We sell electronics learning kits online and to schools. We need a four-wheel robot car kit that a pupil builds and then programs; broken pieces and abandoned builds are what come back to us.

1. Volume is 20,000 kits a year. The maker is a plastics moulder with a small electronics line. Bench labour is short, so moulded pieces may need no drilling or machining afterwards.
2. The car follows a dark line, stops at a table edge and avoids obstacles 50 mm to 1 m ahead.
3. It carries 0.5 kg of add-ons, spread over its top, at 0.4 m/s or more on a level floor. It also turns on the spot on a hard floor.
4. The controller follows the Arduino Uno pattern: 68.6 x 53.3 mm, standard holes and 2.54 mm strips, USB type B, 5.5 x 2.1 mm jack. Our lessons depend on it.
5. Power is 7.4 V from two 18650 lithium-ion cells of 2,000 mAh, charged outside the car. Customers own flat and button tops, 65 to 68.5 mm long. Cells are changed without tools, and one charge lasts a 60-minute lesson.
6. Ready to run, the car is at most 320 mm long, 180 mm wide and 200 mm high, to pass our track gates, and weighs at most 850 g with cells.
7. No single piece is larger than 300 x 170 mm, so that the kit packs flat.
8. A twelve-year-old builds it with small hand tools and no soldering.
9. It survives parcel handling, and running into a wall at full speed.
10. A stalled drive must not overheat motors or leads, and the user can cut the power at once by hand.
11. Use is indoors and dry.

# The design

**What the wheels have to push**

I allow 0.76 kg for the car and 0.5 kg for add-ons: 1.26 kg, or 3.1 N a wheel. Rolling straight is easy. At 3 % rolling resistance each wheel needs 12.4 N x 0.03 x 33 mm / 4 = 3 N mm.

Turning on the spot is the hard case, because the tyres scrub sideways. With wheels 66 mm out from the centre line and 57.5 mm fore and aft, the share of tyre grip that the drive must supply is 57.5 / 87.5 = 0.66. At a friction of 0.7 the empty car needs 1.86 N x 0.7 x 0.66 x 33 mm = 28 N mm a wheel. The loaded car needs 47 N mm.

**Four driven wheels, nothing that steers**

A steered front axle avoids the scrub, but it can't turn the car on the spot. I drive all four wheels and steer by the speeds of the two sides. That needs four equal drives and no steering joint.

Each drive is a size 130 motor geared 48 to 1: 30 N mm running and 80 N mm stalled, on 6 V. A bipolar motor driver would drop about 2 V and leave 5.4 V. I choose a MOSFET bridge, for which I allow 0.5 V, and hold the motors to 6 V by pulse width. The wheel then turns at 8,600 / 48 = 179 rpm, and a 66 mm tyre gives 0.62 m/s.

**Gearmotors lying along the car**

An in-line drive across the car takes about 46 mm a side: 27 mm of motor and some 19 mm of gears. Even at the 180 mm limit that leaves 34 mm in the middle. A right-angle gearbox is only 19 mm thick, and leaves 57 mm at a width of 159 mm. The motors face each other at mid-length, with 7.4 mm between their tails, and this sets the 115 mm wheelbase.

The train is 27/9 x 30/15 x 30/15 x 36/9 = 48. A third gear axis would lengthen each case by about 11 mm, which the wheelbase doesn't have. So the second gear runs free on the axle's own line, between two half shafts that a 2 mm hardened pin joins. In a tight turn with the full load, the wheel's weight and side force bend this pin by about 88 N mm where it leaves the outer half: 88 / 0.785 mm³ = 112 MPa, which is light for hardened steel. Acetal and nylon alternate through the train, so no gear runs on its own material.

**Decks shaped by the wheels**

Two identical decks, 256 mm long and 3 mm thick, stand 30 mm apart on six brass spacers. The 99 mm waist clears the tyres by 3 mm a side. The gearboxes stand on the lower deck, with 7 mm above them for leads. Add-ons hardly load the upper deck: 4.9 N in the middle of a 108.5 mm span gives 133 N mm, under 2 MPa even with half the waist cut away by openings.

I choose clear acrylic because it is stiff and lets the pupil trace the wiring. It is also brittle, and I pay for that at the nose.

Without a bumper the rangefinder would hit a wall first, and its bracket would pass the blow to the nose, where the probe slot leaves 11 mm of acrylic, and only 8 mm at the bracket's screws. So two soft TPU rings, 56 mm across and joined by a bar, are bolted to the lower deck and lean on its edge. They reach 25 mm further forward than the rangefinder. The loaded car brings 1.26 x 0.62² / 2 = 0.24 J, and its tyres push on with up to 12.4 x 0.7 = 8.7 N. With a section 6 mm thick and 10 mm high, and some 20 MPa of stiffness, the rings have 2 x 20 x 180 / (0.149 x 25³) = 3.1 N/mm. They give by about 16 mm and pass 48 N to the deck. The web between two slots behind each ring, 3 mm wide, then carries 24 / (3 x 3) = 2.7 MPa in plain compression. Bending comes on top, as do the notches at the slots' ends and at the bumper's screw hole, 2.5 mm from a slot; both must be worked out before release.

Each gearbox is clamped between two T-shaped plates by two M3 bolts. Small crests wedge the plates in the deck until the bolts are in. The inner plate holds its nuts in pockets, so no spanner has to reach between the motors.

**Cells that slide out from under the controller**

Between the decks, the ends of the motor bolts leave 41 mm. A holder for two cells is 42 mm wide, and down there the pupil would have to take the upper deck off to change cells. The holder therefore goes on top, with the controller above it.

A cell has to lift over the holder's 21 mm front wall and pass under the board: 21 + 18.5 = 39.5 mm. On 40 mm posts the 1 mm solder tails would catch it, so the posts are 45 mm.

Embossed contacts reach flat tops, and a spring of 0.6 N/mm takes up the length: 4 N on a 65 mm cell, 6 N on a 68 mm one. A 68.5 mm cell leaves the spring 3.3 mm, and its three working coils and two end turns close at 2.5 mm.

**Eyes at the nose**

Four infrared probes hang under the nose, 63.5 mm ahead of the front axle, with their lenses 6.3 mm above the floor. They see the line and the table edge. A board with four trimmers turns their signals into on and off. The ultrasonic rangefinder stands on a bracket ahead of the deck, 85.5 mm above the floor, so low obstacles can pass beneath its beam. How low an obstacle the car must avoid is a question to the buyer, not yet answered; it may call for a lower sensor. Nothing looks backward: a reversing car can drive off a table. Two more probes must hang under the tail, read by free analogue inputs and fed from the trimmer board, because the controller's 5 V and ground sockets are all taken. Still to be worked out are that board's extra header and a way for the leads past the driver and the cells.

**Current, heat and leads**

The motors of one side share a driver channel: 1.2 A stalled, against 1.5 A allowed. At running torque the motors draw about 1.07 A together. A bipolar bridge would turn that into 2.1 W, and its heat sink would warm by an estimated 70 K, too hot to touch. The MOSFET bridge has 0.36 ohm a channel, which makes 2 x 0.535² x 0.36 = 0.2 W, and needs no heat sink. At an assumed 60 K/W for its board the chip warms by 12 K, and by 62 K with all four motors stalled, to be tested.

Full cells would put nearly 8 V on the 6 V motors. The controller therefore reads the cells' voltage through two resistors on its board, at a processor input that the Uno pattern leaves free, and our library limits the pulse width by it.

The motor fuses, tail probes and tail bumper that I ask for aren't in the model below yet, and hold up its release.

A resettable fuse holds 1.25 A and trips by 2.5 A. Four stalled motors and the boards draw at most 2.6 A, with the cells at 6.5 V. On full cells, at 8.4 V, the pulse width brings that down to 2.4 x 6.5 / 8.4 + 0.17 = 2.0 A, and the fuse isn't sure to trip. One stalled motor draws only 0.6 A, and the fuse doesn't see it. Each motor needs its own resettable fuse, fixed to its can. A stall on nearly empty cells draws 0.6 x 5.5 / 6 = 0.55 A, barely twice the running 0.27 A, so the motor's heat must help to trip it, to be proved by stalling one motor. Still to be worked out is a rating that trips then but holds through a loaded turn, at about 0.38 A, and whose own resistance leaves enough torque for that turn.

Signal leads are push-on jumpers; motor leads are soldered to the motors and clamped in screw terminals. The motor leads run between the decks and rise through the cross-shaped openings; the probe leads rise through the round nose hole. Battery and driver supply use heavier 22 AWG lead.

**Making 20,000 a year**

- Decks, clamp plates and bracket are moulded in acrylic with every hole in place, so nothing is drilled. One deck mould serves both decks.
- Gearbox halves, rims, holder, its cover and the slotted discs are moulded ABS. The gears, pinions and half shafts are moulded too.
- The motor straps and the bumper are moulded TPU, and the tyres pressed natural rubber.
- Cell contacts are stamped brass and cell springs coiled steel wire, both nickel plated. The circuit boards are FR4.
- Motors, spacers, pins, connectors and screws are bought.

**Order of building**

The factory closes the gearmotors, solders their leads, completes the cell holder with its soldered contacts and populates the boards. The pupil:

1. presses the nuts into their plates and bolts the gearmotors to the lower deck;
2. adds probes, bumper and spacers;
3. fits holder, posts and bracket to the upper deck while its underside is free;
4. joins the decks, then mounts the boards and plugs in the leads;
5. pushes on the wheels, slides in the cells and plugs in the battery lead last.

A gearmotor comes out again after the motor and probe leads, its wheel, the upper deck and two bolts.

**Check against the brief**

- Moulded pieces without machining: met; only gates are trimmed. Bench labour isn't shown: 80,000 gearmotors a year must be closed and soldered, and the time for that has to be worked out with the maker.
- Line, table edge and obstacles: to be tested in forward travel; in reverse the table edge is missed. Low obstacles ahead stay open.
- 0.5 kg at 0.4 m/s: met by calculation at 7.4 V, about 0.60 m/s after rolling losses. On nearly empty cells, at 6 V, the MOSFET bridge leaves 5.5 V, for about 0.54 m/s; a bipolar one would just miss it there, with about 0.39 m/s.
- Turning on the spot: the empty car needs 28 of 30 N mm, to be tested. With 0.5 kg it needs 47 N mm, which is above the running torque, but a turn lasts only seconds. On nearly empty cells a bipolar driver would leave a stall torque of 80 x 4 / 6 = 53 N mm, too little to rely on; the MOSFET bridge leaves 80 x 5.5 / 6 = 73 N mm, to be tested with the load on. Such a turn draws up to 1.7 A, which is above what the fuse holds, so a long one can trip it. Once the motors have their own fuses, the controller's must give way to one that holds 1.7 A.
- Uno pattern: met, with a 68.6 x 53.3 mm board, the Uno's four holes and 2.54 mm strips, USB type B and a 5.5 x 2.1 mm jack.
- Cells: both tops and all lengths met, changed by hand. Running time met: 2.0 Ah / 1.25 A = 1.6 h at running torque.
- Size: met, 304 x 159 mm and about 172 mm high at the ribbon's arch.
- Mass: met. A count of the pieces comes to 760 g, which I specify and calculate with.
- Largest piece: met, 256 mm by under 154 mm.
- Build by a twelve-year-old: no soldering, and only screwdrivers, a 2 mm hex key and small spanners, met. Pushing a wheel on takes an estimated 60 N, which is stiff for a child; to be tested.
- Parcel handling: to be tested.
- Wall at full speed: to be proved by crash tests. By calculation the bumper gives by 16 mm of the 25 mm that it has before the rangefinder touches; the nose's bending is still open. In reverse the bare acrylic tail hits first: it needs a bumper of its own, within the 16 mm that the length limit leaves, which isn't in the model yet.
- Stall: missed. All four motors stalled draw 2.0 to 2.6 A, mostly below the 2.5 A at which the fuse is sure to trip, and it doesn't see a single one. Both cases wait for the motor fuses.
- Cutting the power: met by pulling the battery plug. There is no switch.
- Dry indoor use: met; nothing is sealed against water.

design.py (build123d, millimetres) builds the pieces and their assembly, and ends with product, the parts list, where each made piece names the folder of its shop programs. Its other words: bodies: what moves as one, the first standing still; joins: how the copies of a body hold; joints: a tree, each at 0 in the pose drawn; couples: gears, screws, belts and cables; rolls: how it runs on the floor; springs: their two ends; cables: drawn only; order: each copy with the way it comes from, and how far; show: about six seconds of the product at work; along: threaded on before the wire is fixed; yearly: how many are made in a year; spec: the ratings, loads, sizes and flows of such a product; drives: what moves each axis; tools: tool points with their payload. Part 1 of 3:

FILE: design.py
"""Four-wheel skid-steer robot car: two clear decks, four gearmotors, line probes, rangefinder, controller and driver."""

from math import acos, cos, pi, radians, sin, sqrt, tan

from build123d import *


# x runs to the car's left, y to its rear, z up.
SIDES = (1, -1)
DRAFT = 0.5
SLOPE = tan(radians(DRAFT))
M3, M3_CLEAR, M3_TAP_DRILL = 3, 3.2, 2.5
NUT_AF, NUT_H, THIN_NUT_H = 5.5, 2.4, 1.5  # ISO 4032 and ISO 4035 M3

# Chassis
TYRE_D, TYRE_W, OVER_TYRES, WHEELBASE = 66, 27, 159, 115
AXLE_Z, AXLE_Y, WHEEL_X = TYRE_D / 2, WHEELBASE / 2, (OVER_TYRES - TYRE_W) / 2
DECK_L, DECK_W, DECK_T, WAIST, DECK_GAP = 256, 150, 3, 99, 30
TAB_L, BUMPER_Y, NOSE_BLEND, DECK_CORNER = 35, 94, (45, 120), 1.5
DECK_DRAFT, DECK_HOLE, OPENING_CORNER = 1, 3.3, 0.6  # the openings have their sizes on the top face
EJECTOR_D, EJECTOR_DEPTH, EJECTORS = 5.5, 0.1, ((68.5, 97.3), (52.5, 111.6), (40.5, 91), (67, 13), (33.5, 63.5))  # in all four quarters
CABLE_HOLE_D, CABLE_HOLE_Y = 20, 97
LONG_SLOT_L, LONG_SLOT_Y, SLOT_W = 61, 115, 3.3
POST_LAND = 7  # the rear slot's ends keep this far from the driver's posts
SLANT_SLOT_AT, SLANT_SLOT_L, SLANT_SLOT_ANGLE = (50, 107), 30, 28
SHORT_SLOT, SHORT_SLOT_XS, SHORT_SLOT_Y = (4, 8), (17, 25, 33), 93
CROSS_X, CROSS_LONG, CROSS_SHORT = 22, (6, 19.5), (14, 8)
MIDDLE_SLOTS = ((21, 4, 8), (47.5, 3.5, 14))  # x, width, length
FRONT_POST, MIDDLE_POST, REAR_POST, NOSE_HOLE, BUMPER_SCREW = (58.5, -108.5), (55.5, 0), (50, 98), (7, -122.5), (45.5, -116)
BUMPER_HOLES = (FRONT_POST, REAR_POST, NOSE_HOLE, BUMPER_SCREW, (69.5, 7))  # in all four quarters
SPARE_HOLES = ((42.5, -85), (42, -54.5), (42, -37), (11, -AXLE_Y), (32.5, -AXLE_Y), (11, AXLE_Y), (32.5, AXLE_Y), (5, -37), (45, 83.5), (45, 89))  # on both sides
MIDDLE_HOLE_Y = 3.3  # the rear one of this pair takes the vestige of the cell holder's gate
SINGLE_HOLES = ((0, -AXLE_Y), (0, -32), (0, -26), (0, -MIDDLE_HOLE_Y), (0, MIDDLE_HOLE_Y), (0, AXLE_Y), (0, 76), (45, 12.5))
POST_AF, POST_CHAMFER, POST_THREAD, POST_DRILLED = 4.6, 0.3, 7, 9.5
CONTROLLER_POST, DRIVER_POST, COMPARATOR_POST = 45, 18, 12
BUMPER_RING_AT, BUMPER_RING_D, BUMPER_WALL, BUMPER_DROP = (50, -148.1), 56, 6, 7  # the rings clear the deck's edge by 0.2
BUMPER_BAR, BUMPER_EAR = (1, 5), (10, 4.5, 9.5)  # from and to, behind the rings' front; half width, behind and ahead of the screw

# Gearmotor: the axle is its z, pointing out of the car; the motor lies along its x
GEARBOX_X = 38
CASE_H, CASE_W, CASE_NOSE, CASE_END, CASE_CORNER = 23, 19, 11.2, 26.8, 4.5
CASE_WALL, SPLIT = 1.4, -0.8
NECK_END, NECK_D, NECK_W, MOTOR_PLAY = 38, 22.6, 17.4, 0.2
BOLT_X, BOLT_PITCH, BOLT_HOLE, BOLT_BOSS_D = 20.5, 17.4, 3.3, 5.5
CASE_SCREW_AT, CASE_SCREW_D, CASE_SCREW_BOSS_D = (23.6, 5.3), 2, 4.2
CASE_SCREW_WELL_D, CASE_SCREW_WELL = 4.1, 1.9
CORING_AT, CORING_D = (24.3, 8.9), 2.2
PEG_AT, PEG_D, PEG_L, PEG_BOSS_D = (-8.1, 8.4), 1.8, 2.2, 3.9
LUG, LUG_T, LUG_HOLE, PIP_D, PIP_H = 5, 2.5, 2.6, 4.2, 2
HOOK_X, HOOK_L, HOOK_W, HOOK_LIP, HOOK_H = 31.5, 2.5, 4, 1.2, 2.2
STRAP_W, STRAP_T, STRAP_BAR, STRAP_BEND, STRAP_STRETCH = 11, 1, 3, 2, 0.5
MOTOR_D, MOTOR_FLATS, MOTOR_L, MOTOR_CAP_L = 20, 15, 25, 5  # size 130 motor
MOTOR_NOSE_D, MOTOR_NOSE_L, MOTOR_TAIL_D, MOTOR_TAIL_L, MOTOR_SHAFT_L = 6, 1.6, 7, 2, 10
MOTOR_TAB = (6.6, 10.5, -22.7)
STRAP_END = CASE_END + MOTOR_L - STRAP_STRETCH  # moulded short, so that it pulls the motor into its seat
PIN_D, CROWN_PIN_L, AXLE_PIN_L = 2, 20, 22
KNURL_TEETH, KNURL_DEPTH, KNURL_L = 12, 0.12, 5  # the rolled crests stand 0.08 above the pin and cut their own grooves
RUN, SLIP, PRESS, KNURL_PRESS, END_PLAY, LEAD_IN = 0.2, 0.1, 0.1, 0.02, 0.15, 0.3
CRUSH_RIB, CRUSH_RIB_PITCH = 0.4, 2.4  # pointed ribs, whose crests flatten at the first fitting: a wheel goes on with about 60 N
SHAFT_D, SHAFT_FLATS, SHAFT_L, JOURNAL_D, JOURNAL_END, COLLAR_D = 5.4, 3.7, 36.6, 6.6, 10, 8.6  # TT gearmotor shaft
SHAFT_END_HOLE, SHAFT_WEB = 1.6, 1.5  # the axle pin stops on the web

# Greased gear train, 27/9 x 30/15 x 30/15 x 36/9 = 48
MODULE, PRESSURE_ANGLE, BACKLASH, SHIFT, PINION_TIP_D = 0.5, 20, 0.08, 0.4, 5.7
ROOT_FLARE = 0.12  # slope by which a flank spreads below its base circle
LONG_TEETH = 0.25  # modules by which the wheels' teeth are longer, so that they stay in contact at the bearings' full play
SMALL_TEETH, CROWN_TEETH, PINION_TEETH, WHEEL_TEETH, OUTPUT_TEETH = 9, 27, 15, 30, 36
CENTRES = MODULE * (PINION_TEETH + WHEEL_TEETH) / 2
CROWN_RING, CROWN_TIP, CROWN_ROOT, CROWN_HUB_D, MOTOR_PINION_L = (6.7, 7.7), 1.95, 3, 3.9, 4
CROWN_Z, CROWN_PINION_TOP, SECOND_Z, THIRD_Z, OUTPUT_Z, TRAIN_TOP = -5, 0.7, -2.2, 2.6, 4.9, 7.3
SECOND_W, THIRD_W, SEAT_BOSS_D, COVER_BOSS_D = 2.2, 1.8, 4.4, 3.3
CROWN_SEAT, PIN_FLOOR, PIN_PLAY = CROWN_Z - 0.05, -10, 0.6  # ISO 2338 pins are up to 0.5 longer or shorter
TOOTH_CHAMFER = 0.6
STUB_FLANGE_Z, STUB_FLANGE_T = -7.3, 1.1
DISC_D, DISC_T, DISC_HUB_D, DISC_HUB_L, DISC_SLOTS, DISC_SLOT, DISC_SLOT_R = 26, 2, 9, 3, 20, (3.5, 1.2), 9.9
DISC_Z = -17
PLATE_W, PLATE_HEAD, PLATE_TOP, PLATE_PLAY = 12, (18, 4), 13, 0.3
PLATE_HOLE, PLATE_CHAMFER, PLATE_CREST, PLATE_CREST_L, PLATE_CORNER = 3.4, 0.8, 0.2, 2.4, 0.3
STOP_BOSS_D = 2 * (BOLT_X - PLATE_W / 2 - SLIP - CENTRES)  # it meets the outer plate's edge when the bolt holes are in line

# Wheel: z is the axle, from the middle of the tyre
RIM_W, RIM_LIP_D, RIM_SEAT_D, RIM_BORE_D, RIM_LIP_T = 25, 52, 49.6, 46.6, 1.2
RIM_RELIEF = (1.7, 0.9)  # clears the heads of the motor bolts
SPOKES, SPOKE_FACE, SPOKE_T, SPOKE_TIP_W, SPOKE_RING_R, WINDOW_APEX, WINDOW_CORNER = 5, 10.4, 3, 6, 22.4, 9.8, 4.5
DISH_D, DISH_FLOOR_D, DISH_Z, DISH_WALL = 18.6, 13, 4.6, 1.6
HUB_D, HUB_END, HUB_CORE_D, RIB_T, RIB_FOOT = 8.4, -17, 3.4, 1.1, -1
CAP_D, CAP_TOP = 9.4, 11.6
TREAD_PITCHES, TREAD_H, TREAD_BLOCK_L, TYRE_WALL, TYRE_CROWN, BEAD_W, STRETCH = 30, 0.6, 4.2, 2.3, 1.3, 2.4, 1.2
TREAD_ROWS = ((1, 3.8, -1.8), (5.3, 8.1, 0), (9.6, 12.4, 0))  # from, to, slant
SPOKE_ANGLES = (-2, 20, 0, 0)

# Levels
LOWER_Z = AXLE_Z - CASE_H / 2 - DECK_T
UPPER_Z = LOWER_Z + DECK_T + DECK_GAP
TOP_Z = UPPER_Z + DECK_T

# Cell holder for two 18650 cells: it takes flat and button tops, 65 to 68.5 long
HOLDER_L, HOLDER_W, HOLDER_H, HOLDER_WALL, HOLDER_FLOOR, HOLDER_Y = 77, 41.4, 17, 1.2, 1.5, 8.5
FRONT_WALL_H, LATCH_WINDOW, RAIL, CHAMBER_L = 21, (9, 2.4), (0.3, 2.5), 11
HOLDER_FILLET, ROOT_FILLET = HOLDER_WALL / 2, HOLDER_WALL / 4  # in the inside corners, and at the divider's root
SHUT_OFF = 5  # lean of the edges of the rear wall's openings, where the mould's halves meet
CELL_D, CELL_L, CELL_X, CELL_Z, DIVIDER_H = 18.5, 68, 10, 11.3, 16  # 18650 cells with their protection boards
CRADLE_YS, CRADLE_D, CRADLE_H = (-28, 28), 19, 5.5
HOLDER_SCREW_Y, HOLDER_PAD_D, HOLDER_PAD_H, DIVIDER_GAP = 18, 9.6, 2, 8
CONTACT_W, CONTACT_T, CONTACT_ABOVE, CONTACT_BELOW, CONTACT_CORNER = 11, 0.5, 4.4, 7.2, 0.2
CONTACT_SLOT, CONTACT_RIB, RIB_RAMP, LIP_H = 0.6, 1.2, 20, 12
POLE_D, POLE_H, BRIDGE_HOLE, SOLDER_HOLE, SOLDER_DROP = 3, 1.6, 3, 1.5, 5  # the poles stand 0.4 proud of the ribs
BARB, BARB_L, BARB_LAND, BARB_YS = 0.5, 2.6, 0.8, (-3.4, 0.4)
CONTACT_Z, COVER_Z = CELL_Z - CONTACT_BELOW, HOLDER_H - HOLDER_WALL
CONTACT_Y = HOLDER_L / 2 - HOLDER_WALL - (HOLDER_H - CONTACT_Z) * SLOPE
SPRING_D, SPRING_WIRE, SPRING_FREE, SPRING_COILS = 7.5, 0.5, 13.5, 3  # 4 N on a cell of 65, 6 N on one of 68
SPRING_L = 2 * (CONTACT_Y - CONTACT_T) - POLE_H - CELL_L
SUPPLY_LEAD_D, LEAD_NOTCH_W, LEAD_GRIP, LEAD_GRIP_Z = 1.7, 3.6, 1.2, 13  # 22 AWG twin lead, squeezed where it leaves
COVER_SCREW, COVER_SCREW_L, COVER_BOSS_HOLE, COVER_BOSS_CORE = (0, HOLDER_L / 2 + 3.7), 6, 1.7, 2.3

# Connectors on the 2.54 mm grid
GRID, BOARD_T, PIN_SQ, PIN_HOLE, PIN_TAIL, PIN_L = 2.54, 1.6, 0.64, 1, 2.6, 6
SOCKET_H, PLUG_L, PLUG_SQ, ANGLE_H, ANGLE_GAP = 8.5, 14, 2.5, 3.9, 1.5
TERMINAL_PITCH, TERMINAL_DEPTH, TERMINAL_H, TERMINAL_WIRE_Z, TERMINAL_SCREW_L = 2 * GRID, 7.6, 10, 3, 4
GUARD_W, GUARD_T, GUARD_YS = 3.5, 0.3, (-2.8, 2.8)  # the leaf between screw and wires
TERMINAL_SCREW_Z = TERMINAL_WIRE_Z + PIN_SQ / 2 + GUARD_T + TERMINAL_SCREW_L

# Controller: Arduino Uno outline, holes and strips, from the corner beside the jack
CONTROLLER_AT = (39, 29.3)
CONTROLLER_OUTLINE = ((0, 0), (66, 0), (66, 2.5), (68.6, 5.1), (68.6, 37.8), (66, 40.4), (66, 51.8), (64.5, 53.3), (0, 53.3))
CONTROLLER_HOLES = ((13.97, 2.54), (15.24, 50.8), (66.04, 7.62), (66.04, 35.56))
DIGITAL_LOW, DIGITAL_HIGH, POWER_STRIP, ANALOGUE_STRIP = (54.61, 50.8, 8), (30.23, 50.8, 10), (36.83, 2.54, 8), (57.15, 2.54, 6)  # middle, ways
ISP_ROWS = ((63.6, 27.9), (66.14, 27.9))
USB_AT, USB_PINS, USB_LEGS = (8.6, 38.1), ((0, -1.25), (0, 1.25), (-2, 1.25), (-2, -1.25)), ((-4.71, 6.02), (-4.71, -6.02))  # USB type B: VBUS, D-, D+, ground
JACK_AT, JACK_PINS, JACK_L, JACK_AXIS = (11, 7.6), ((0, 0), (-6, 0), (-3, -4.7)), 13.7, 6.5  # 5.5 x 2.1 mm jack
JACK_TURNS, JACK_LUG, JACK_SLOT = (90, 90, 0), (2.4, 0.4), (3, 1)  # the flat lugs of a DC-005, and their slots
POWER_PLUG_L, BARREL_L = 27, 9.5

# Motor driver
DRIVER_SIZE, DRIVER_PITCH = 43, 37
DRIVER_Y = LONG_SLOT_Y - DRIVER_PITCH / 2
MOTOR_TERMINAL, SUPPLY_TERMINAL, DRIVER_HEADER = (17.5, -8.5), (-7.6, -17.5), (8, -18.5)
BRIDGE_Y, BRIDGE_SIZE, BRIDGE_SPAN, BRIDGE_PITCH = 10.5, (5, 4.4, 1.2), 6.4, 0.65  # HTSSOP 16

# Line sensor
COMPARATOR_SIZE, COMPARATOR_Y, COMPARATOR_HOLE = (41, 42), -74, (17.3, 3.5)
CHANNELS, CHANNEL_PITCH, TRIMMER_Y, HEADER_Y, OUTPUT_HEADER_X = 4, 8.9, -9, 18.8, -11
CHANNEL_XS = [(k - (CHANNELS - 1) / 2) * CHANNEL_PITCH for k in range(CHANNELS)]
TRIMMER_PINS, TRIMMER_BASE_TOP, TRIMMER_TURN = ((-2.5, 2.25), (0, -2.75), (2.5, 2.25)), 5, 210
PROBE_SIZE, PROBE_T, PROBE_PITCH, PROBE_LENS_AT, PROBE_HEADER_Y = (12.5, 18), 1.2, 18, (3, -6), 6.5
PROBE_XS = [(k - (CHANNELS - 1) / 2) * PROBE_PITCH for k in range(CHANNELS)]

# Rangefinder and its bracket
RANGER_SIZE, RANGER_HOLES, RANGER_HOLE_D, RANGER_HEADER_Y = (45, 20.5), (41, 16.5), 1.8, -8.4
CAN_D, CAN_L, CAN_PITCH, CAN_LEGS, MESH_D = 16, 12, 26, 10, 12.8
BRACKET_Y, RANGER_Z = -135.3, 31
FRAME, FRAME_WINDOW, FRAME_T, FRAME_CORNER, FRAME_BOSS_D, FRAME_BOSS_H = (49, 24), (30, 12), 2.8, 3, 4, 2.1
FOOT_W, FOOT_L, FOOT_T, LEG_GAP, FOOT_NOTCH, GUSSET_T, GUSSET_H = 27, 17, 3, 13, 7, 1.6, 23


def both(x, y):
    return [(s * x, y) for s in SIDES]


def corners(x, y):
    return [(s * x, t * y) for s in SIDES for t in SIDES]


def row(x, y, ways, pitch=GRID):
    return [(x + (k - (ways - 1) / 2) * pitch, y) for k in range(ways)]


DECK_POSTS = [*both(*FRONT_POST), *both(*MIDDLE_POST), *both(*REAR_POST)]
CONTROLLER_POSTS = [(CONTROLLER_AT[0] - u, CONTROLLER_AT[1] - v) for u, v in CONTROLLER_HOLES]
DRIVER_POSTS = [(x, DRIVER_Y + y) for x, y in corners(DRIVER_PITCH / 2, DRIVER_PITCH / 2)]
COMPARATOR_POSTS = both(COMPARATOR_HOLE[0], COMPARATOR_Y + COMPARATOR_HOLE[1])
HOLDER_SCREWS = [(0, HOLDER_Y + s * HOLDER_SCREW_Y) for s in SIDES]
CASE_SCREWS = [(CASE_SCREW_AT[0], s * CASE_SCREW_AT[1]) for s in SIDES]
CASE_BOLTS = [(BOLT_X, s * BOLT_PITCH / 2) for s in SIDES]
CASE_PEGS = [(PEG_AT[0], s * PEG_AT[1]) for s in SIDES]
PLATE_BOLTS = [(0, y) for _, y in CASE_BOLTS]


# Sketches that several pieces share


def profile(points, plane=Plane.XZ):
    area = sum(a[0] * b[1] - a[1] * b[0] for a, b in zip(points, [*points[1:], points[0]]))
    with BuildSketch(plane) as sketch:
        with BuildLine():
            Polyline(*(points if area > 0 else points[::-1]), close=True)
        make_face()
    return sketch.sketch


def oblong(x0, x1, y0, y1, z):
    return profile([(x0, y0), (x1, y0), (x1, y1), (x0, y1)], Plane.XY.offset(z))


def circles(centres, d, z=0, plane=Plane.XY):
    with BuildSketch(plane.offset(z)) as sketch:
        with Locations(*centres):
            Circle(d / 2)
    return sketch.sketch


def squares(centres, side, z=0):
    with BuildSketch(Plane.XY.offset(z)) as sketch:
        with Locations(*centres):
            Rectangle(side, side)
    return sketch.sketch


def two_flats(d, flats, z=0, plane=Plane.XY):
    with BuildSketch(plane.offset(z)) as sketch:
        Circle(d / 2)
        Rectangle(2 * d, flats, mode=Mode.INTERSECT)
    return sketch.sketch


def half_tooth(teeth, shift, r):
    """Half the angle that an involute tooth spans at radius r."""
    angle = radians(PRESSURE_ANGLE)
    local = acos(min(1, MODULE * teeth / 2 * cos(angle) / r))
    thickness = MODULE * (pi / 2 + 2 * shift * tan(angle)) - BACKLASH / 2
    return thickness / (MODULE * teeth) + tan(angle) - angle - tan(local) + local


def spur(teeth, z, shift=0.0, turn=0):
    """A spur gear's outline with a tooth on +x, turned on by turn."""
    pitch = MODULE * teeth / 2
    wheel = teeth >= WHEEL_TEETH
    root = pitch + MODULE * (shift - 1.25 - (0 if wheel else LONG_TEETH))
    tip = PINION_TIP_D / 2 if teeth == SMALL_TEETH else pitch + MODULE * (shift + 1 + (LONG_TEETH if wheel else 0))
    start = max(root, pitch * cos(radians(PRESSURE_ANGLE)))
    flank = (start, (start + tip) / 2, tip)

    def point(k, r, side):
        angle = radians(turn) + 2 * pi * k / teeth + side * (half_tooth(teeth, shift, r) + ROOT_FLARE * max(0, start - r) / r)
        return r * cos(angle), r * sin(angle)

    with BuildSketch(Plane.XY.offset(z)) as sketch:
        with BuildLine():
            for k in range(teeth):
                for side in SIDES:
                    ThreePointArc(*(point(k, r, side) for r in flank))
                    if start > root:
                        Line(point(k, root, side), point(k, start, side))
                Line(point(k, tip, -1), point(k, tip, 1))
                Line(point(k, root, 1), point(k + 1, root, -1))
        make_face()
    return sketch.sketch


def lead_in(d, z, way, x=0, y=0):
    """The chamfer at the mouth of a bore that runs from z the given way."""
    with BuildPart() as cone:
        extrude(circles([(x, y)], d + 2 * LEAD_IN, z), LEAD_IN + 0.1, dir=way, taper=45)
    return cone.part


def tooth_chamfer(r, z):
    """The ring that chamfers the upper ends of teeth with tip radius r, so that they find their mesh."""
    return profile([(r - TOOTH_CHAMFER, z), (r + 0.1, z), (r + 0.1, z - TOOTH_CHAMFER - 0.1)])


def jack_lugs(at, size, rounded=False):
    with BuildSketch() as sketch:
        for (x, y), turn in zip(JACK_PINS, JACK_TURNS):
            with Locations((at[0] + x, at[1] + y)):
                if rounded:
                    SlotOverall(*size, rotation=turn)
                else:
                    Rectangle(*size, rotation=turn)
    return sketch.sketch


def gear_bore(bottom, top):
    """The running fit of a gear on its pin, chamfered at both ends."""
    r = (PIN_D + RUN) / 2
    return profile([(0, bottom), (r + LEAD_IN, bottom), (r, bottom + LEAD_IN), (r, top - LEAD_IN), (r + LEAD_IN, top), (0, top)])


def knurl(z):
    """The flutes of a straight knurl on a pin."""
    with BuildSketch(Plane.XY.offset(z)) as sketch:
        with PolarLocations(PIN_D / 2, KNURL_TEETH):
            Rectangle(1.4 * KNURL_DEPTH, 1.4 * KNURL_DEPTH, rotation=45)
    return sketch.sketch


UP, DOWN, ORIGIN = (0, 0, 1), (0, 0, -1), [(0, 0)]


# Chassis


def make_deck():
    plate_y, plate_x = AXLE_Y - BOLT_X, CASE_W / 2 + DECK_T / 2
    top, widening = Plane.XY.offset(DECK_T), 2 * DECK_T * tan(radians(DECK_DRAFT))
    inner_end, outer_end = DRIVER_PITCH / 2 - POST_LAND, DRIVER_PITCH / 2 + POST_LAND
    with BuildPart() as deck:
        with BuildSketch() as plan:
            with BuildLine():
                nose = ThreePointArc(NOSE_BLEND, (0, DECK_L / 2), (-NOSE_BLEND[0], NOSE_BLEND[1]))
                wing = TangentArc(NOSE_BLEND, (DECK_W / 2 + 1.8, BUMPER_Y), tangent=-(nose % 0))
                side = Polyline(wing @ 1, (WAIST / 2, BUMPER_Y), (WAIST / 2, TAB_L / 2), (DECK_W / 2, TAB_L / 2), (DECK_W / 2, 0))
                mirror([wing, side], about=Plane.YZ)
                mirror(about=Plane.XZ)
            make_face()
            fillet([v for v in plan.vertices() if abs(v.X) > WAIST / 2 + 1 and abs(v.Y) > 1], DECK_CORNER)
            fillet([v for v in plan.vertices() if abs(abs(v.X) - WAIST / 2) < 0.1], OPENING_CORNER)
        extrude(amount=DECK_T, taper=DECK_DRAFT)
        with BuildSketch(top) as windows:
            with Locations(*(p for x in SHORT_SLOT_XS for p in corners(x, SHORT_SLOT_Y))):
                Rectangle(*SHORT_SLOT)
            with Locations(*corners(CROSS_X, AXLE_Y)):  # room for the slotted discs and the motor leads
                Rectangle(*CROSS_LONG)
                Rectangle(*CROSS_SHORT)
            for x, width, length in MIDDLE_SLOTS:
                with Locations(*both(x, 0)):
                    Rectangle(width, length)
            fillet(windows.vertices(), OPENING_CORNER)
            with Locations(*corners(GEARBOX_X - plate_x, plate_y), *corners(GEARBOX_X + plate_x, plate_y)):
                RectangleRounded(DECK_T + PLATE_PLAY + widening, PLATE_W + PLATE_PLAY + widening, PLATE_CORNER)
            with Locations((0, CABLE_HOLE_Y), (0, -CABLE_HOLE_Y)):
                Circle(CABLE_HOLE_D / 2)
            with Locations((0, -LONG_SLOT_Y)):
                SlotCenterToCenter(LONG_SLOT_L, SLOT_W)
            with Locations((0, LONG_SLOT_Y)):
                SlotCenterToCenter(2 * inner_end, SLOT_W)
            with Locations(*both((outer_end + LONG_SLOT_L / 2) / 2, LONG_SLOT_Y)):
                SlotCenterToCenter(LONG_SLOT_L / 2 - outer_end, SLOT_W)
            for x, y in corners(*SLANT_SLOT_AT):
                with Locations((x, y)):
                    SlotCenterToCenter(SLANT_SLOT_L, SLOT_W, rotation=-SLANT_SLOT_ANGLE if x * y > 0 else SLANT_SLOT_ANGLE)
        extrude(amount=DECK_T, dir=DOWN, taper=DECK_DRAFT, mode=Mode.SUBTRACT)
        pattern = [*(p for at in BUMPER_HOLES for p in corners(*at)), *(p for at in (MIDDLE_POST, *SPARE_HOLES) for p in both(*at)), *SINGLE_HOLES]
        fixings = [*CONTROLLER_POSTS, *COMPARATOR_POSTS, *HOLDER_SCREWS, *DRIVER_POSTS]
        extrude(circles(pattern + fixings, DECK_HOLE, DECK_T), DECK_T, dir=DOWN, taper=DECK_DRAFT, mode=Mode.SUBTRACT)
        extrude(circles([p for at in EJECTORS for p in corners(*at)], EJECTOR_D, DECK_T), -EJECTOR_DEPTH, mode=Mode.SUBTRACT)
    return deck.part


def t_plate():
    """The origin is at the axle's height, between the two bolts, and z points to the gearbox. A crest on each edge holds the plate in the deck."""
    under, half = LOWER_Z - AXLE_Z, PLATE_W / 2
    crest = [(half, under), (half + PLATE_CREST, under + PLATE_CREST_L / 2), (half, under + PLATE_CREST_L)]
    side = [(PLATE_HEAD[0] / 2, under - PLATE_HEAD[1]), (PLATE_HEAD[0] / 2, under), *crest, (half, PLATE_TOP)]
    slope = [(PLATE_TOP, DECK_T - PLATE_CHAMFER), (PLATE_TOP, DECK_T), (PLATE_TOP - 2 * PLATE_CHAMFER, DECK_T)]
    with BuildPart() as plate:
        with BuildSketch() as outline:
            Polygon(*side, *((-x, y) for x, y in reversed(side)), align=None)
            fillet(outline.vertices().group_by(Axis.Y)[-1] + outline.vertices().group_by(Axis.Y)[0], DECK_CORNER)
        extrude(amount=DECK_T, taper=DECK_DRAFT)
        extrude(profile(slope, Plane.YZ), PLATE_W, both=True, mode=Mode.SUBTRACT)  # leads the gearbox in
        extrude(circles(PLATE_BOLTS, PLATE_HOLE, DECK_T), DECK_T, dir=DOWN, taper=DECK_DRAFT, mode=Mode.SUBTRACT)
    return plate.part


def make_motor_plate():
    """The outer plate, under the heads of the bolts."""
    with BuildPart() as plate:
        add(t_plate())
        for at in PLATE_BOLTS:
            add(lead_in(PLATE_HOLE - 0.1, 0, UP, *at), mode=Mode.SUBTRACT)
    return plate.part


def make_nut_plate():
    """The inner plate: each nut is pressed flush into a pocket, between six pointed ribs, so that no spanner is needed."""
    with BuildPart() as pocket:
        with BuildSketch():
            RegularPolygon((NUT_AF + RUN) / 2, 6, major_radius=False)
        extrude(amount=THIN_NUT_H, taper=DECK_DRAFT)
        with BuildSketch():
            with PolarLocations((NUT_AF - PRESS) / 2 + CRUSH_RIB, 6, start_angle=30):
                RegularPolygon(CRUSH_RIB, 4)
        extrude(amount=THIN_NUT_H, mode=Mode.SUBTRACT)
        add(lead_in(NUT_AF - 0.2, 0, UP))
    with BuildPart() as plate:
        add(t_plate())
        for at in PLATE_BOLTS:
            add(lead_in(PLATE_HOLE, DECK_T, DOWN, *at), mode=Mode.SUBTRACT)
        with Locations(*PLATE_BOLTS):
            add(pocket.part, mode=Mode.SUBTRACT)
    return plate.part


def make_bumper():
    """Two soft rings that lean on the lower deck's edge, joined by a bar; an ear behind each is bolted to the deck, whose upper face is z = 0."""
    rings, front = both(*BUMPER_RING_AT), BUMPER_RING_AT[1] - BUMPER_RING_D / 2
    half, behind, ahead = BUMPER_EAR
    with BuildPart() as bumper:
        for way, height in ((UP, FOOT_T), (DOWN, BUMPER_DROP)):
            extrude(circles(rings, BUMPER_RING_D), height, dir=way, taper=DRAFT)
            extrude(oblong(-BUMPER_RING_AT[0], BUMPER_RING_AT[0], front + BUMPER_BAR[0], front + BUMPER_BAR[1], 0), height, dir=way, taper=DRAFT)
        for x, y in both(*BUMPER_SCREW):
            extrude(oblong(x - half, x + half, y - ahead, y + behind, 0), FOOT_T, taper=DRAFT)
        extrude(circles(rings, BUMPER_RING_D - 2 * BUMPER_WALL, -BUMPER_DROP), FOOT_T + BUMPER_DROP, taper=DRAFT, mode=Mode.SUBTRACT)
        extrude(circles(both(*BUMPER_SCREW), M3_CLEAR), FOOT_T, mode=Mode.SUBTRACT)
    return bumper.part


def standoff(length):
    """Stock hexagon spacer, tapped M3 from both ends; a short one is tapped through."""
    corner, tap, drill = POST_AF / 2 / cos(pi / 6), M3 / 2, M3_TAP_DRILL / 2
    point = drill / tan(radians(59))
    with BuildPart() as post:
        with BuildSketch():
            RegularPolygon(corner, 6)
        extrude(amount=length)
        for plane in (Plane.XZ, Plane(origin=(0, 0, length), x_dir=(1, 0, 0), z_dir=(0, 1, 0))):
            revolve(profile([(corner - POST_CHAMFER, 0), (corner + 1, 0), (corner + 1, POST_CHAMFER + 1)], plane), Axis.Z, mode=Mode.SUBTRACT)
            if length > 2 * POST_DRILLED:
                hole = [(0, 0), (tap, 0), (tap, POST_THREAD), (drill, POST_THREAD), (drill, POST_DRILLED), (0, POST_DRILLED + point)]
                revolve(profile(hole, plane), Axis.Z, mode=Mode.SUBTRACT)
        if length <= 2 * POST_DRILLED:
            extrude(circles(ORIGIN, M3), length, mode=Mode.SUBTRACT)
    return post.part


# Gearmotor


def bolt_holes(side):
    depth = CASE_W / 2 - side * SPLIT
    with BuildPart() as holes:
        extrude(circles(CASE_BOLTS, BOLT_HOLE + 2 * depth * SLOPE, SPLIT), depth, dir=(0, 0, side), taper=DRAFT)
    return holes.part


def gearbox_shell(side):
    """What both halves of the gearbox share; side is -1 toward the car's middle and 1 toward the wheel."""
    way, face, depth = (0, 0, side), side * CASE_W / 2, CASE_W / 2 - side * SPLIT
    motor_plane = Plane(origin=(0, 0, SPLIT), x_dir=(0, 1, 0), z_dir=(1, 0, 0))
    flat, seat_depth = SPLIT + side * NECK_W / 2, (MOTOR_FLATS + MOTOR_PLAY) / 2
    with BuildPart() as neck:
        extrude(oblong(CASE_END - 1, NECK_END, -CASE_H, CASE_H, SPLIT), NECK_W / 2, dir=way, taper=DRAFT)
        extrude(circles(ORIGIN, NECK_D, plane=motor_plane), NECK_END + 1, mode=Mode.INTERSECT)
    with BuildPart() as seat:
        extrude(oblong(CASE_END - seat_depth * SLOPE, NECK_END + 2, -CASE_H, CASE_H, SPLIT), seat_depth, dir=way, taper=DRAFT)
        extrude(circles(ORIGIN, MOTOR_D + MOTOR_PLAY, plane=motor_plane), NECK_END + 1, mode=Mode.INTERSECT)
    with BuildPart() as half:
        with BuildSketch(Plane.XY.offset(SPLIT)) as outline:
            with Locations((-CASE_NOSE, 0)):
                Rectangle(CASE_NOSE + CASE_END, CASE_H, align=(Align.MIN, Align.CENTER))
            fillet(outline.vertices().group_by(Axis.X)[0], CASE_CORNER)
        extrude(amount=depth, dir=way, taper=DRAFT)
        add(neck.part)
        add(seat.part, mode=Mode.SUBTRACT)
        with BuildSketch(Plane.XY.offset(SPLIT)) as room:
            with Locations((CASE_WALL - CASE_NOSE, 0)):
                Rectangle(CASE_NOSE + CASE_END - 2 * CASE_WALL, CASE_H - 2 * CASE_WALL, align=(Align.MIN, Align.CENTER))
            for s, peg, bolt, screw in zip(SIDES, CASE_PEGS, CASE_BOLTS, CASE_SCREWS):
                for at, size, toward in ((peg, PEG_BOSS_D, -1), (bolt, BOLT_BOSS_D, 1), (screw, CASE_SCREW_BOSS_D, 1)):
                    with Locations((at[0] + toward * size, at[1] + s * size)):
                        RectangleRounded(3 * size, 3 * size, size / 2, mode=Mode.SUBTRACT)
        extrude(amount=depth - CASE_WALL, dir=way, taper=DRAFT, mode=Mode.SUBTRACT)
        extrude(circles(ORIGIN, MOTOR_NOSE_D + MOTOR_PLAY, CASE_END - 2 * CASE_WALL, motor_plane), 3 * CASE_WALL, mode=Mode.SUBTRACT)
        # Plain bearing of the shaft
        thrust = TRAIN_TOP + END_PLAY if side > 0 else STUB_FLANGE_Z - END_PLAY
        extrude(circles(ORIGIN, COLLAR_D, thrust), JOURNAL_END - END_PLAY - abs(thrust), dir=way)
        extrude(circles(ORIGIN, JOURNAL_D + RUN), JOURNAL_END, dir=way, mode=Mode.SUBTRACT)
        add(lead_in(JOURNAL_D + RUN, thrust, way), mode=Mode.SUBTRACT)
        add(bolt_holes(side), mode=Mode.SUBTRACT)
        extrude(circles([(CORING_AT[0], s * CORING_AT[1]) for s in SIDES], CORING_D, SPLIT), depth - CASE_WALL - CASE_SCREW_WELL, dir=way, taper=DRAFT, mode=Mode.SUBTRACT)
        # Strap hook, over the window that moulds its lip
        lip, under = HOOK_X - HOOK_LIP, flat + side * (STRAP_T + 0.1)
        hook = [(HOOK_X, flat), (HOOK_X, under), (lip, under), (lip, flat + side * HOOK_H), (HOOK_X + 1, flat + side * HOOK_H), (HOOK_X + HOOK_L, flat)]
        extrude(profile(hook), HOOK_W / 2, both=True)
        extrude(oblong(lip - 0.3, HOOK_X, -HOOK_W / 2 - 0.3, HOOK_W / 2 + 0.3, flat), -side * 2 * CASE_WALL, mode=Mode.SUBTRACT)
    return half.part


def make_gear_case():
    face = -CASE_W / 2
    with BuildPart() as case:
        add(gearbox_shell(-1))
        extrude(oblong(-CASE_NOSE - LUG, -CASE_NOSE + 0.5, -LUG / 2, LUG / 2, SPLIT), -LUG_T)
        extrude(circles([(-CASE_NOSE - LUG / 2, 0)], LUG_HOLE, SPLIT), -LUG_T, mode=Mode.SUBTRACT)
        extrude(circles([(CENTRES, 0)], PIP_D, face), -PIP_H)
        extrude(circles([(CENTRES, 0)], SEAT_BOSS_D, face + CASE_WALL), CROWN_SEAT - face - CASE_WALL, taper=DRAFT)
        extrude(circles([(CENTRES, 0)], PIN_D + SLIP, PIN_FLOOR), CASE_W / 2, mode=Mode.SUBTRACT)
        add(lead_in(PIN_D + SLIP, CROWN_SEAT, DOWN, CENTRES), mode=Mode.SUBTRACT)
        extrude(circles(CASE_PEGS, PEG_D, SPLIT), PEG_L)
        chamfer(case.edges().group_by(Axis.Z)[-1], 0.3)
        extrude(circles(CASE_SCREWS, CASE_SCREW_WELL_D + 2, face + 1), CASE_SCREW_WELL, taper=DRAFT)
        add(bolt_holes(-1), mode=Mode.SUBTRACT)
        extrude(circles(CASE_SCREWS, CASE_SCREW_WELL_D, face), CASE_SCREW_WELL, mode=Mode.SUBTRACT)
        extrude(circles(CASE_SCREWS, CASE_SCREW_D + RUN + 0.1, SPLIT), SPLIT - face, dir=DOWN, taper=DRAFT, mode=Mode.SUBTRACT)
    return case.part


def make_gear_cover():
    with BuildPart() as cover:
        add(gearbox_shell(1))
        extrude(circles([(CENTRES, 0)], COVER_BOSS_D, TRAIN_TOP + END_PLAY), CASE_WALL)
        extrude(circles([(CENTRES, 0)], STOP_BOSS_D, CASE_W / 2), PIP_H)
        for at in CASE_BOLTS:
            add(lead_in(BOLT_HOLE, CASE_W / 2, DOWN, *at), mode=Mode.SUBTRACT)
        extrude(circles([(CENTRES, 0)], PIN_D + SLIP), PIN_FLOOR + CROWN_PIN_L + PIN_PLAY, mode=Mode.SUBTRACT)
        add(lead_in(PIN_D + SLIP, TRAIN_TOP + END_PLAY, UP, CENTRES), mode=Mode.SUBTRACT)
        extrude(circles(CASE_PEGS, PEG_D + 0.1, SPLIT), 3 * PEG_L, taper=DRAFT, mode=Mode.SUBTRACT)
        extrude(circles(CASE_SCREWS, 0.82 * CASE_SCREW_D, SPLIT), CASE_W / 2 - 2 * CASE_WALL, taper=DRAFT, mode=Mode.SUBTRACT)
    return cover.part


def make_motor_pinion():
    with BuildPart() as pinion:
        extrude(spur(SMALL_TEETH, 0, SHIFT), MOTOR_PINION_L)
        revolve(tooth_chamfer(PINION_TIP_D / 2, MOTOR_PINION_L), Axis.Z, mode=Mode.SUBTRACT)
        extrude(circles(ORIGIN, PIN_D - KNURL_PRESS), MOTOR_PINION_L, mode=Mode.SUBTRACT)
        add(lead_in(PIN_D - KNURL_PRESS, 0, UP), mode=Mode.SUBTRACT)
    return pinion.part


def crown_section(r):
    """A crown tooth at radius r: the rack that rolls on the motor pinion there."""
    rolling = r * SMALL_TEETH / CROWN_TEETH
    slope = tan(acos(MODULE * SMALL_TEETH / 2 * cos(radians(PRESSURE_ANGLE)) / rolling))
    gap = rolling * half_tooth(SMALL_TEETH, SHIFT, rolling) + BACKLASH / 2
    tip, root = (pi * r / CROWN_TEETH - gap - (rolling - depth) * slope for depth in (CROWN_TIP, CROWN_ROOT))
    return profile([(-root, SPLIT - CROWN_ROOT), (root, SPLIT - CROWN_ROOT), (tip, SPLIT - CROWN_TIP), (-tip, SPLIT - CROWN_TIP)], Plane.YZ.offset(r))


def make_crown_gear():
    web_top = SPLIT - CROWN_ROOT
    with BuildPart() as tooth:
        loft([crown_section(r) for r in CROWN_RING], ruled=True)
    with BuildPart() as crown:
        extrude(circles(ORIGIN, 2 * CROWN_RING[1] + 0.2, CROWN_Z), web_top - CROWN_Z)
        with PolarLocations(0, CROWN_TEETH, start_angle=180 / CROWN_TEETH):
            add(tooth.part)
        extrude(spur(PINION_TEETH, web_top), CROWN_PINION_TOP - web_top)
        revolve(tooth_chamfer(MODULE * (PINION_TEETH + 2) / 2, CROWN_PINION_TOP), Axis.Z, mode=Mode.SUBTRACT)
        extrude(circles(ORIGIN, CROWN_HUB_D, CROWN_PINION_TOP), THIRD_Z - END_PLAY - CROWN_PINION_TOP)
        revolve(gear_bore(CROWN_Z, THIRD_Z - END_PLAY), Axis.Z, mode=Mode.SUBTRACT)
    return crown.part


def make_second_gear():
    with BuildPart() as gear:
        extrude(spur(WHEEL_TEETH, SECOND_Z), SECOND_W)
        extrude(spur(PINION_TEETH, SECOND_Z + SECOND_W, turn=180), OUTPUT_Z - END_PLAY - SECOND_Z - SECOND_W)
        revolve(gear_bore(SECOND_Z, OUTPUT_Z - END_PLAY), Axis.Z, mode=Mode.SUBTRACT)
    return gear.part


def make_third_gear():
    with BuildPart() as gear:
        extrude(spur(WHEEL_TEETH, THIRD_Z), THIRD_W)
        extrude(spur(SMALL_TEETH, THIRD_Z + THIRD_W, SHIFT), TRAIN_TOP - THIRD_Z - THIRD_W)
        revolve(gear_bore(THIRD_Z, TRAIN_TOP), Axis.Z, mode=Mode.SUBTRACT)
    return gear.part


def shaft_section(z, grown=0, origin=0):
    """The drafted shaft end at z along the axle, for a piece whose own z starts at origin."""
    less = 2 * (abs(z) - JOURNAL_END) * SLOPE - grown
    return two_flats(SHAFT_D - less, SHAFT_FLATS - less, z - origin)


def shaft_socket(z, origin, depth, way):
    """The room for a shaft end from z on: clear all round, but for six pointed ribs that the shaft flattens, and with a lead-in."""
    reach = CRUSH_RIB - PRESS / 2 - (abs(z) + depth - JOURNAL_END) * SLOPE
    with BuildPart() as room:
        extrude(shaft_section(z, SLIP, origin), depth, dir=way, taper=DRAFT)
        with BuildSketch(Plane.XY.offset(z - origin + way[2] * depth)):
            with Locations(*both(SHAFT_D / 2 + reach, 0), *corners(CRUSH_RIB_PITCH / 2, SHAFT_FLATS / 2 + reach)):
                RegularPolygon(CRUSH_RIB, 4)
        extrude(amount=depth, dir=-Vector(way), taper=DRAFT / sqrt(2), mode=Mode.SUBTRACT)
        extrude(shaft_section(z, SLIP + 2 * LEAD_IN, origin), 2 * LEAD_IN, dir=way, taper=45)
    return room.part


def shaft_bores(side):
    """The blind seat of the axle pin, and the cored hole in the shaft's end."""
    with BuildPart() as bores:
        extrude(circles(ORIGIN, PIN_D - KNURL_PRESS), side * AXLE_PIN_L / 2)
        extrude(circles(ORIGIN, SHAFT_END_HOLE, side * SHAFT_L / 2), (SHAFT_L - AXLE_PIN_L) / 2 - SHAFT_WEB, dir=(0, 0, -side), taper=DRAFT)
    return bores.part


def make_output_shaft():
    with BuildPart() as shaft:
        extrude(spur(OUTPUT_TEETH, OUTPUT_Z, -SHIFT), TRAIN_TOP - OUTPUT_Z)
        extrude(circles(ORIGIN, JOURNAL_D, TRAIN_TOP), JOURNAL_END - TRAIN_TOP)
        extrude(shaft_section(JOURNAL_END), SHAFT_L / 2 - JOURNAL_END, taper=DRAFT)
        chamfer(shaft.edges().group_by(Axis.Z)[-1], 0.3)
        add(shaft_bores(1), mode=Mode.SUBTRACT)
        add(lead_in(PIN_D - KNURL_PRESS, OUTPUT_Z, UP), mode=Mode.SUBTRACT)
    return shaft.part


def make_stub_shaft():
    with BuildPart() as shaft:
        extrude(circles(ORIGIN, COLLAR_D, STUB_FLANGE_Z), STUB_FLANGE_T)
        extrude(circles(ORIGIN, SEAT_BOSS_D, STUB_FLANGE_Z), SECOND_Z - END_PLAY - STUB_FLANGE_Z, taper=DRAFT)
        extrude(circles(ORIGIN, JOURNAL_D, -JOURNAL_END), JOURNAL_END + STUB_FLANGE_Z)
        extrude(shaft_section(-JOURNAL_END), SHAFT_L / 2 - JOURNAL_END, dir=DOWN, taper=DRAFT)
        chamfer(shaft.edges().group_by(Axis.Z)[0], 0.3)
        add(shaft_bores(-1), mode=Mode.SUBTRACT)
        add(lead_in(PIN_D - KNURL_PRESS, SECOND_Z - END_PLAY, DOWN), mode=Mode.SUBTRACT)
    return shaft.part


def make_slotted_disc():
    """For a speed sensor, which this build doesn't carry."""
    with BuildPart() as disc:
        with BuildSketch():
            Circle(DISC_D / 2)
            with PolarLocations(DISC_SLOT_R, DISC_SLOTS):
                Rectangle(*DISC_SLOT, mode=Mode.SUBTRACT)
        extrude(amount=DISC_T)
        extrude(circles(ORIGIN, DISC_HUB_D, DISC_T), DISC_HUB_L, taper=1)
        add(shaft_socket(DISC_Z + DISC_T + DISC_HUB_L, DISC_Z, DISC_T + DISC_HUB_L, DOWN), mode=Mode.SUBTRACT)
    return disc.part


def make_motor_strap():
    start, end = HOOK_X - STRAP_BAR, STRAP_END
    with BuildPart() as strap:
        with BuildSketch(Plane.XZ) as band:
            with Locations((start, 0)):
                Rectangle(end + STRAP_T - start, NECK_W + 2 * STRAP_T, align=(Align.MIN, Align.CENTER))
                Rectangle(end - start, NECK_W, align=(Align.MIN, Align.CENTER), mode=Mode.SUBTRACT)
            fillet(band.vertices().group_by(Axis.X)[1], STRAP_BEND)
            fillet(band.vertices().group_by(Axis.X)[-1], STRAP_BEND + STRAP_T)
        extrude(amount=STRAP_W / 2, both=True)
        fillet(strap.edges().filter_by(Axis.Z).group_by(Axis.X)[0], STRAP_BEND)
        extrude(oblong(HOOK_X, HOOK_X + HOOK_L + 1.5, -HOOK_W / 2 - RUN, HOOK_W / 2 + RUN, 0), NECK_W, both=True, mode=Mode.SUBTRACT)
        extrude(circles(ORIGIN, MOTOR_TAIL_D + RUN, end - 1, Plane.YZ), STRAP_T + 2, mode=Mode.SUBTRACT)
    return strap.part


def make_motor_can():
    """Steel can with its two magnets; the shaft leaves along +z."""
    length = MOTOR_L - MOTOR_CAP_L
    with BuildPart() as can:
        extrude(two_flats(MOTOR_D, MOTOR_FLATS), -length)
        fillet(can.edges().group_by(Axis.Z)[-1], 0.8)
        extrude(circles(ORIGIN, MOTOR_NOSE_D), MOTOR_NOSE_L)
        extrude(circles(ORIGIN, 13.6, -1), -length, mode=Mode.SUBTRACT)
        extrude(circles(ORIGIN, PIN_D + 0.06, -1), MOTOR_NOSE_L + 1, mode=Mode.SUBTRACT)
    return can.part


def make_motor_end_cap():
    tab_x, tab_end, tab_z = MOTOR_TAB
    with BuildPart() as cap:
        extrude(two_flats(MOTOR_D, MOTOR_FLATS, -MOTOR_L), MOTOR_CAP_L)
        fillet(cap.edges().group_by(Axis.Z)[0], 1.2)
        extrude(circles(ORIGIN, MOTOR_TAIL_D, -MOTOR_L), -MOTOR_TAIL_L)
        extrude(circles(ORIGIN, 8, 1.5 - MOTOR_L), MOTOR_CAP_L, mode=Mode.SUBTRACT)
        extrude(circles(ORIGIN, PIN_D + 0.06, -MOTOR_L - MOTOR_TAIL_L), MOTOR_CAP_L, mode=Mode.SUBTRACT)
        for s in SIDES:
            extrude(oblong(s * tab_x - 0.8, s * tab_x + 0.8, 5, tab_end, tab_z), 0.2, both=True)
    return cap.part


def make_motor_rotor():
    """Shaft, three-pole armature and commutator."""
    with BuildPart() as rotor:
        extrude(circles(ORIGIN, PIN_D, MOTOR_SHAFT_L), -(MOTOR_SHAFT_L + MOTOR_L + MOTOR_TAIL_L))
        with BuildSketch(Plane.XY.offset(-16)):
            Circle(6.4)
            with PolarLocations(5.5, 3):
                Rectangle(4, 1.6, mode=Mode.SUBTRACT)
        extrude(amount=12)
        extrude(circles(ORIGIN, 4, 1.65 - MOTOR_L), MOTOR_L - 2.8)
        extrude(knurl(MOTOR_SHAFT_L), -MOTOR_PINION_L, mode=Mode.SUBTRACT)
    return rotor.part


# Wheel


def make_rim():
    face, lip, seat, bore = RIM_W / 2, RIM_LIP_D / 2, RIM_SEAT_D / 2, RIM_BORE_D / 2
    back = SPOKE_FACE - SPOKE_T
    hub, dish, floor, dish_back = HUB_D / 2, DISH_D / 2, DISH_FLOOR_D / 2, DISH_Z - DISH_WALL
    along_axle = WHEEL_X - GEARBOX_X
    socket_end = SHAFT_L / 2 - along_axle
    section = [
        (0, CAP_TOP), (CAP_D / 2 - 0.7, CAP_TOP), (CAP_D / 2 - 0.2, CAP_TOP - 0.5), (CAP_D / 2, DISH_Z), (floor, DISH_Z), (dish, SPOKE_FACE),
        (SPOKE_RING_R + 0.3, SPOKE_FACE), (bore + 0.4, face), (lip - 0.4, face), (lip, face - 0.4), (lip, face - RIM_LIP_T), (seat, face - RIM_LIP_T),
        (seat, RIM_LIP_T - face), (lip, RIM_LIP_T - face), (lip, -face), (bore + RIM_RELIEF[0], -face), (bore + (face + back) * SLOPE, RIM_RELIEF[1] - face), (bore, back),
        (dish + 0.4, back), (floor + 1.1, dish_back), (hub + (dish_back - HUB_END) * SLOPE, dish_back), (hub, HUB_END), (0, HUB_END),
    ]
    half_gap = pi / SPOKES - SPOKE_TIP_W / 2 / SPOKE_RING_R
    run, rise = SPOKE_RING_R * cos(half_gap) - WINDOW_APEX, SPOKE_RING_R * sin(half_gap)
    with BuildSketch(Plane.XY.offset(back)) as window:
        Polygon((WINDOW_APEX, 0), (WINDOW_APEX + 2 * run, -2 * rise), (WINDOW_APEX + 2 * run, 2 * rise), align=None)
        Circle(SPOKE_RING_R, mode=Mode.INTERSECT)
        fillet(window.vertices().sort_by(Axis.X)[0], WINDOW_CORNER)
    with BuildPart() as rib:  # behind each spoke
        extrude(oblong(floor, bore + 0.6, -RIB_T / 2, RIB_T / 2, RIB_FOOT), back + 1 - RIB_FOOT, taper=-DRAFT)
        extrude(profile([(floor + 0.8, dish_back + 1), (bore + 0.6, RIB_FOOT), (bore + 0.6, back + 1), (dish, back + 1)]), RIB_T, both=True, mode=Mode.INTERSECT)
    with BuildPart() as rim:
        revolve(profile(section), Axis.Z)
        with BuildSketch(Plane.XY.offset(back)):
            with PolarLocations(0, SPOKES, start_angle=180 / SPOKES):
                add(window.sketch_local)
        extrude(amount=SPOKE_T, mode=Mode.SUBTRACT)
        with PolarLocations(0, SPOKES):
            add(rib.part)
        add(shaft_socket(along_axle + HUB_END, along_axle, socket_end - HUB_END, UP), mode=Mode.SUBTRACT)  # TT gearmotor shaft
        extrude(circles(ORIGIN, HUB_CORE_D, socket_end), CAP_TOP - DISH_WALL - socket_end, taper=DRAFT, mode=Mode.SUBTRACT)
    return rim.part


def tyre_section(top, half_width, foot, shoulder):
    """A crowned section from radius foot to radius top."""
    with BuildSketch(Plane.XZ) as sketch:
        with BuildLine():
            ThreePointArc((top - TYRE_CROWN, -half_width), (top, 0), (top - TYRE_CROWN, half_width))
            Polyline((top - TYRE_CROWN, half_width), (foot, half_width), (foot, -half_width), (top - TYRE_CROWN, -half_width))
        make_face()
        fillet(sketch.vertices().group_by(Axis.X)[-1], shoulder)
    return sketch.sketch

def make_tyre():
    top, bead, pitch = TYRE_D / 2, RIM_W / 2 - RIM_LIP_T, 360 / TREAD_PITCHES
    lip, seat = RIM_LIP_D / 2, (RIM_SEAT_D - STRETCH) / 2
    with BuildPart() as blocks:
        with BuildSketch(Plane.YZ.offset(top - TYRE_WALL - TREAD_H)):
            for start, end, slant in TREAD_ROWS:
                half = TREAD_BLOCK_L / 2
                Polygon((slant - half, start), (-half, end), (half, end), (slant + half, start), align=None)
        extrude(amount=2 * TYRE_WALL, dir=(1, 0, 0))
        revolve(tyre_section(top, TYRE_W / 2, seat, 3.4), Axis.Z, mode=Mode.INTERSECT)
    with BuildPart() as tyre:
        revolve(tyre_section(top - TREAD_H, TYRE_W / 2, seat, 3), Axis.Z)
        revolve(profile([(top - 1, -0.3), (top - 0.2, -0.3), (top - 0.2, 0.3), (top - 1, 0.3)]), Axis.Z)
        with PolarLocations(0, TREAD_PITCHES):
            add(blocks.part)
            add(blocks.part, rotation=(180, 0, pitch / 3))
        revolve(tyre_section(top - TREAD_H - TYRE_WALL + 0.2, bead - BEAD_W, seat - 1, 1.5), Axis.Z, mode=Mode.SUBTRACT)  # hollow
        for s in SIDES:
            revolve(profile([(seat - 1, s * bead), (lip, s * bead), (lip, s * RIM_W / 2), (lip + 1.8, s * (TYRE_W / 2 + 0.1)), (seat - 1, s * (TYRE_W / 2 + 0.1))]), Axis.Z, mode=Mode.SUBTRACT)
    return tyre.part


# Supply


def contact_rib(end, x0, x1, top, land):
    """A rib on an end wall of the bay; its top ramps back to the given land, and guides the cell down."""
    front, wall = CONTACT_Y - CONTACT_SLOT - CONTACT_RIB, CONTACT_Y + HOLDER_WALL / 2
    foot = top - (CONTACT_Y - land - front) / tan(radians(RIB_RAMP))
    side = [(wall, 1), (front, 1), (front, foot), (CONTACT_Y - land, top), (wall, top)]
    with BuildPart() as rib:
        extrude(oblong(x0, x1, end * front, end * wall, 1), top - 1, taper=DRAFT)
        extrude(profile([(end * y, z) for y, z in side], Plane.YZ), HOLDER_W, both=True, mode=Mode.INTERSECT)
    return rib.part


def holder_room(start, end):
    """The cells' bay or the lead chamber, rounded in every inside corner."""
    inner_w = HOLDER_W / 2 - HOLDER_WALL
    with BuildPart() as room:
        extrude(oblong(-inner_w, inner_w, start, end, HOLDER_H), HOLDER_H - HOLDER_FLOOR, dir=DOWN, taper=DRAFT)
        fillet(room.edges() - room.edges().group_by(Axis.Z)[-1], HOLDER_FILLET)
    return room.part


def rear_openings(start, end, play=0):
    """The lead's notch and the cover's seat, which open the rear wall with leaning edges."""
    notch, seat, lean = LEAD_NOTCH_W / 2 - play, HOLDER_W / 2 - HOLDER_WALL * (1 + SLOPE), tan(radians(SHUT_OFF))
    floor = LEAD_GRIP_Z - LEAD_GRIP / 2
    side = [(notch, floor), (notch + (COVER_Z - floor) * lean, COVER_Z), (seat, COVER_Z), (seat + HOLDER_WALL * lean, HOLDER_H)]
    with BuildPart() as openings:
        extrude(profile(side + [(-x, z) for x, z in reversed(side)], Plane.XZ.offset(-start)), end - start, dir=(0, 1, 0))
    return openings.part
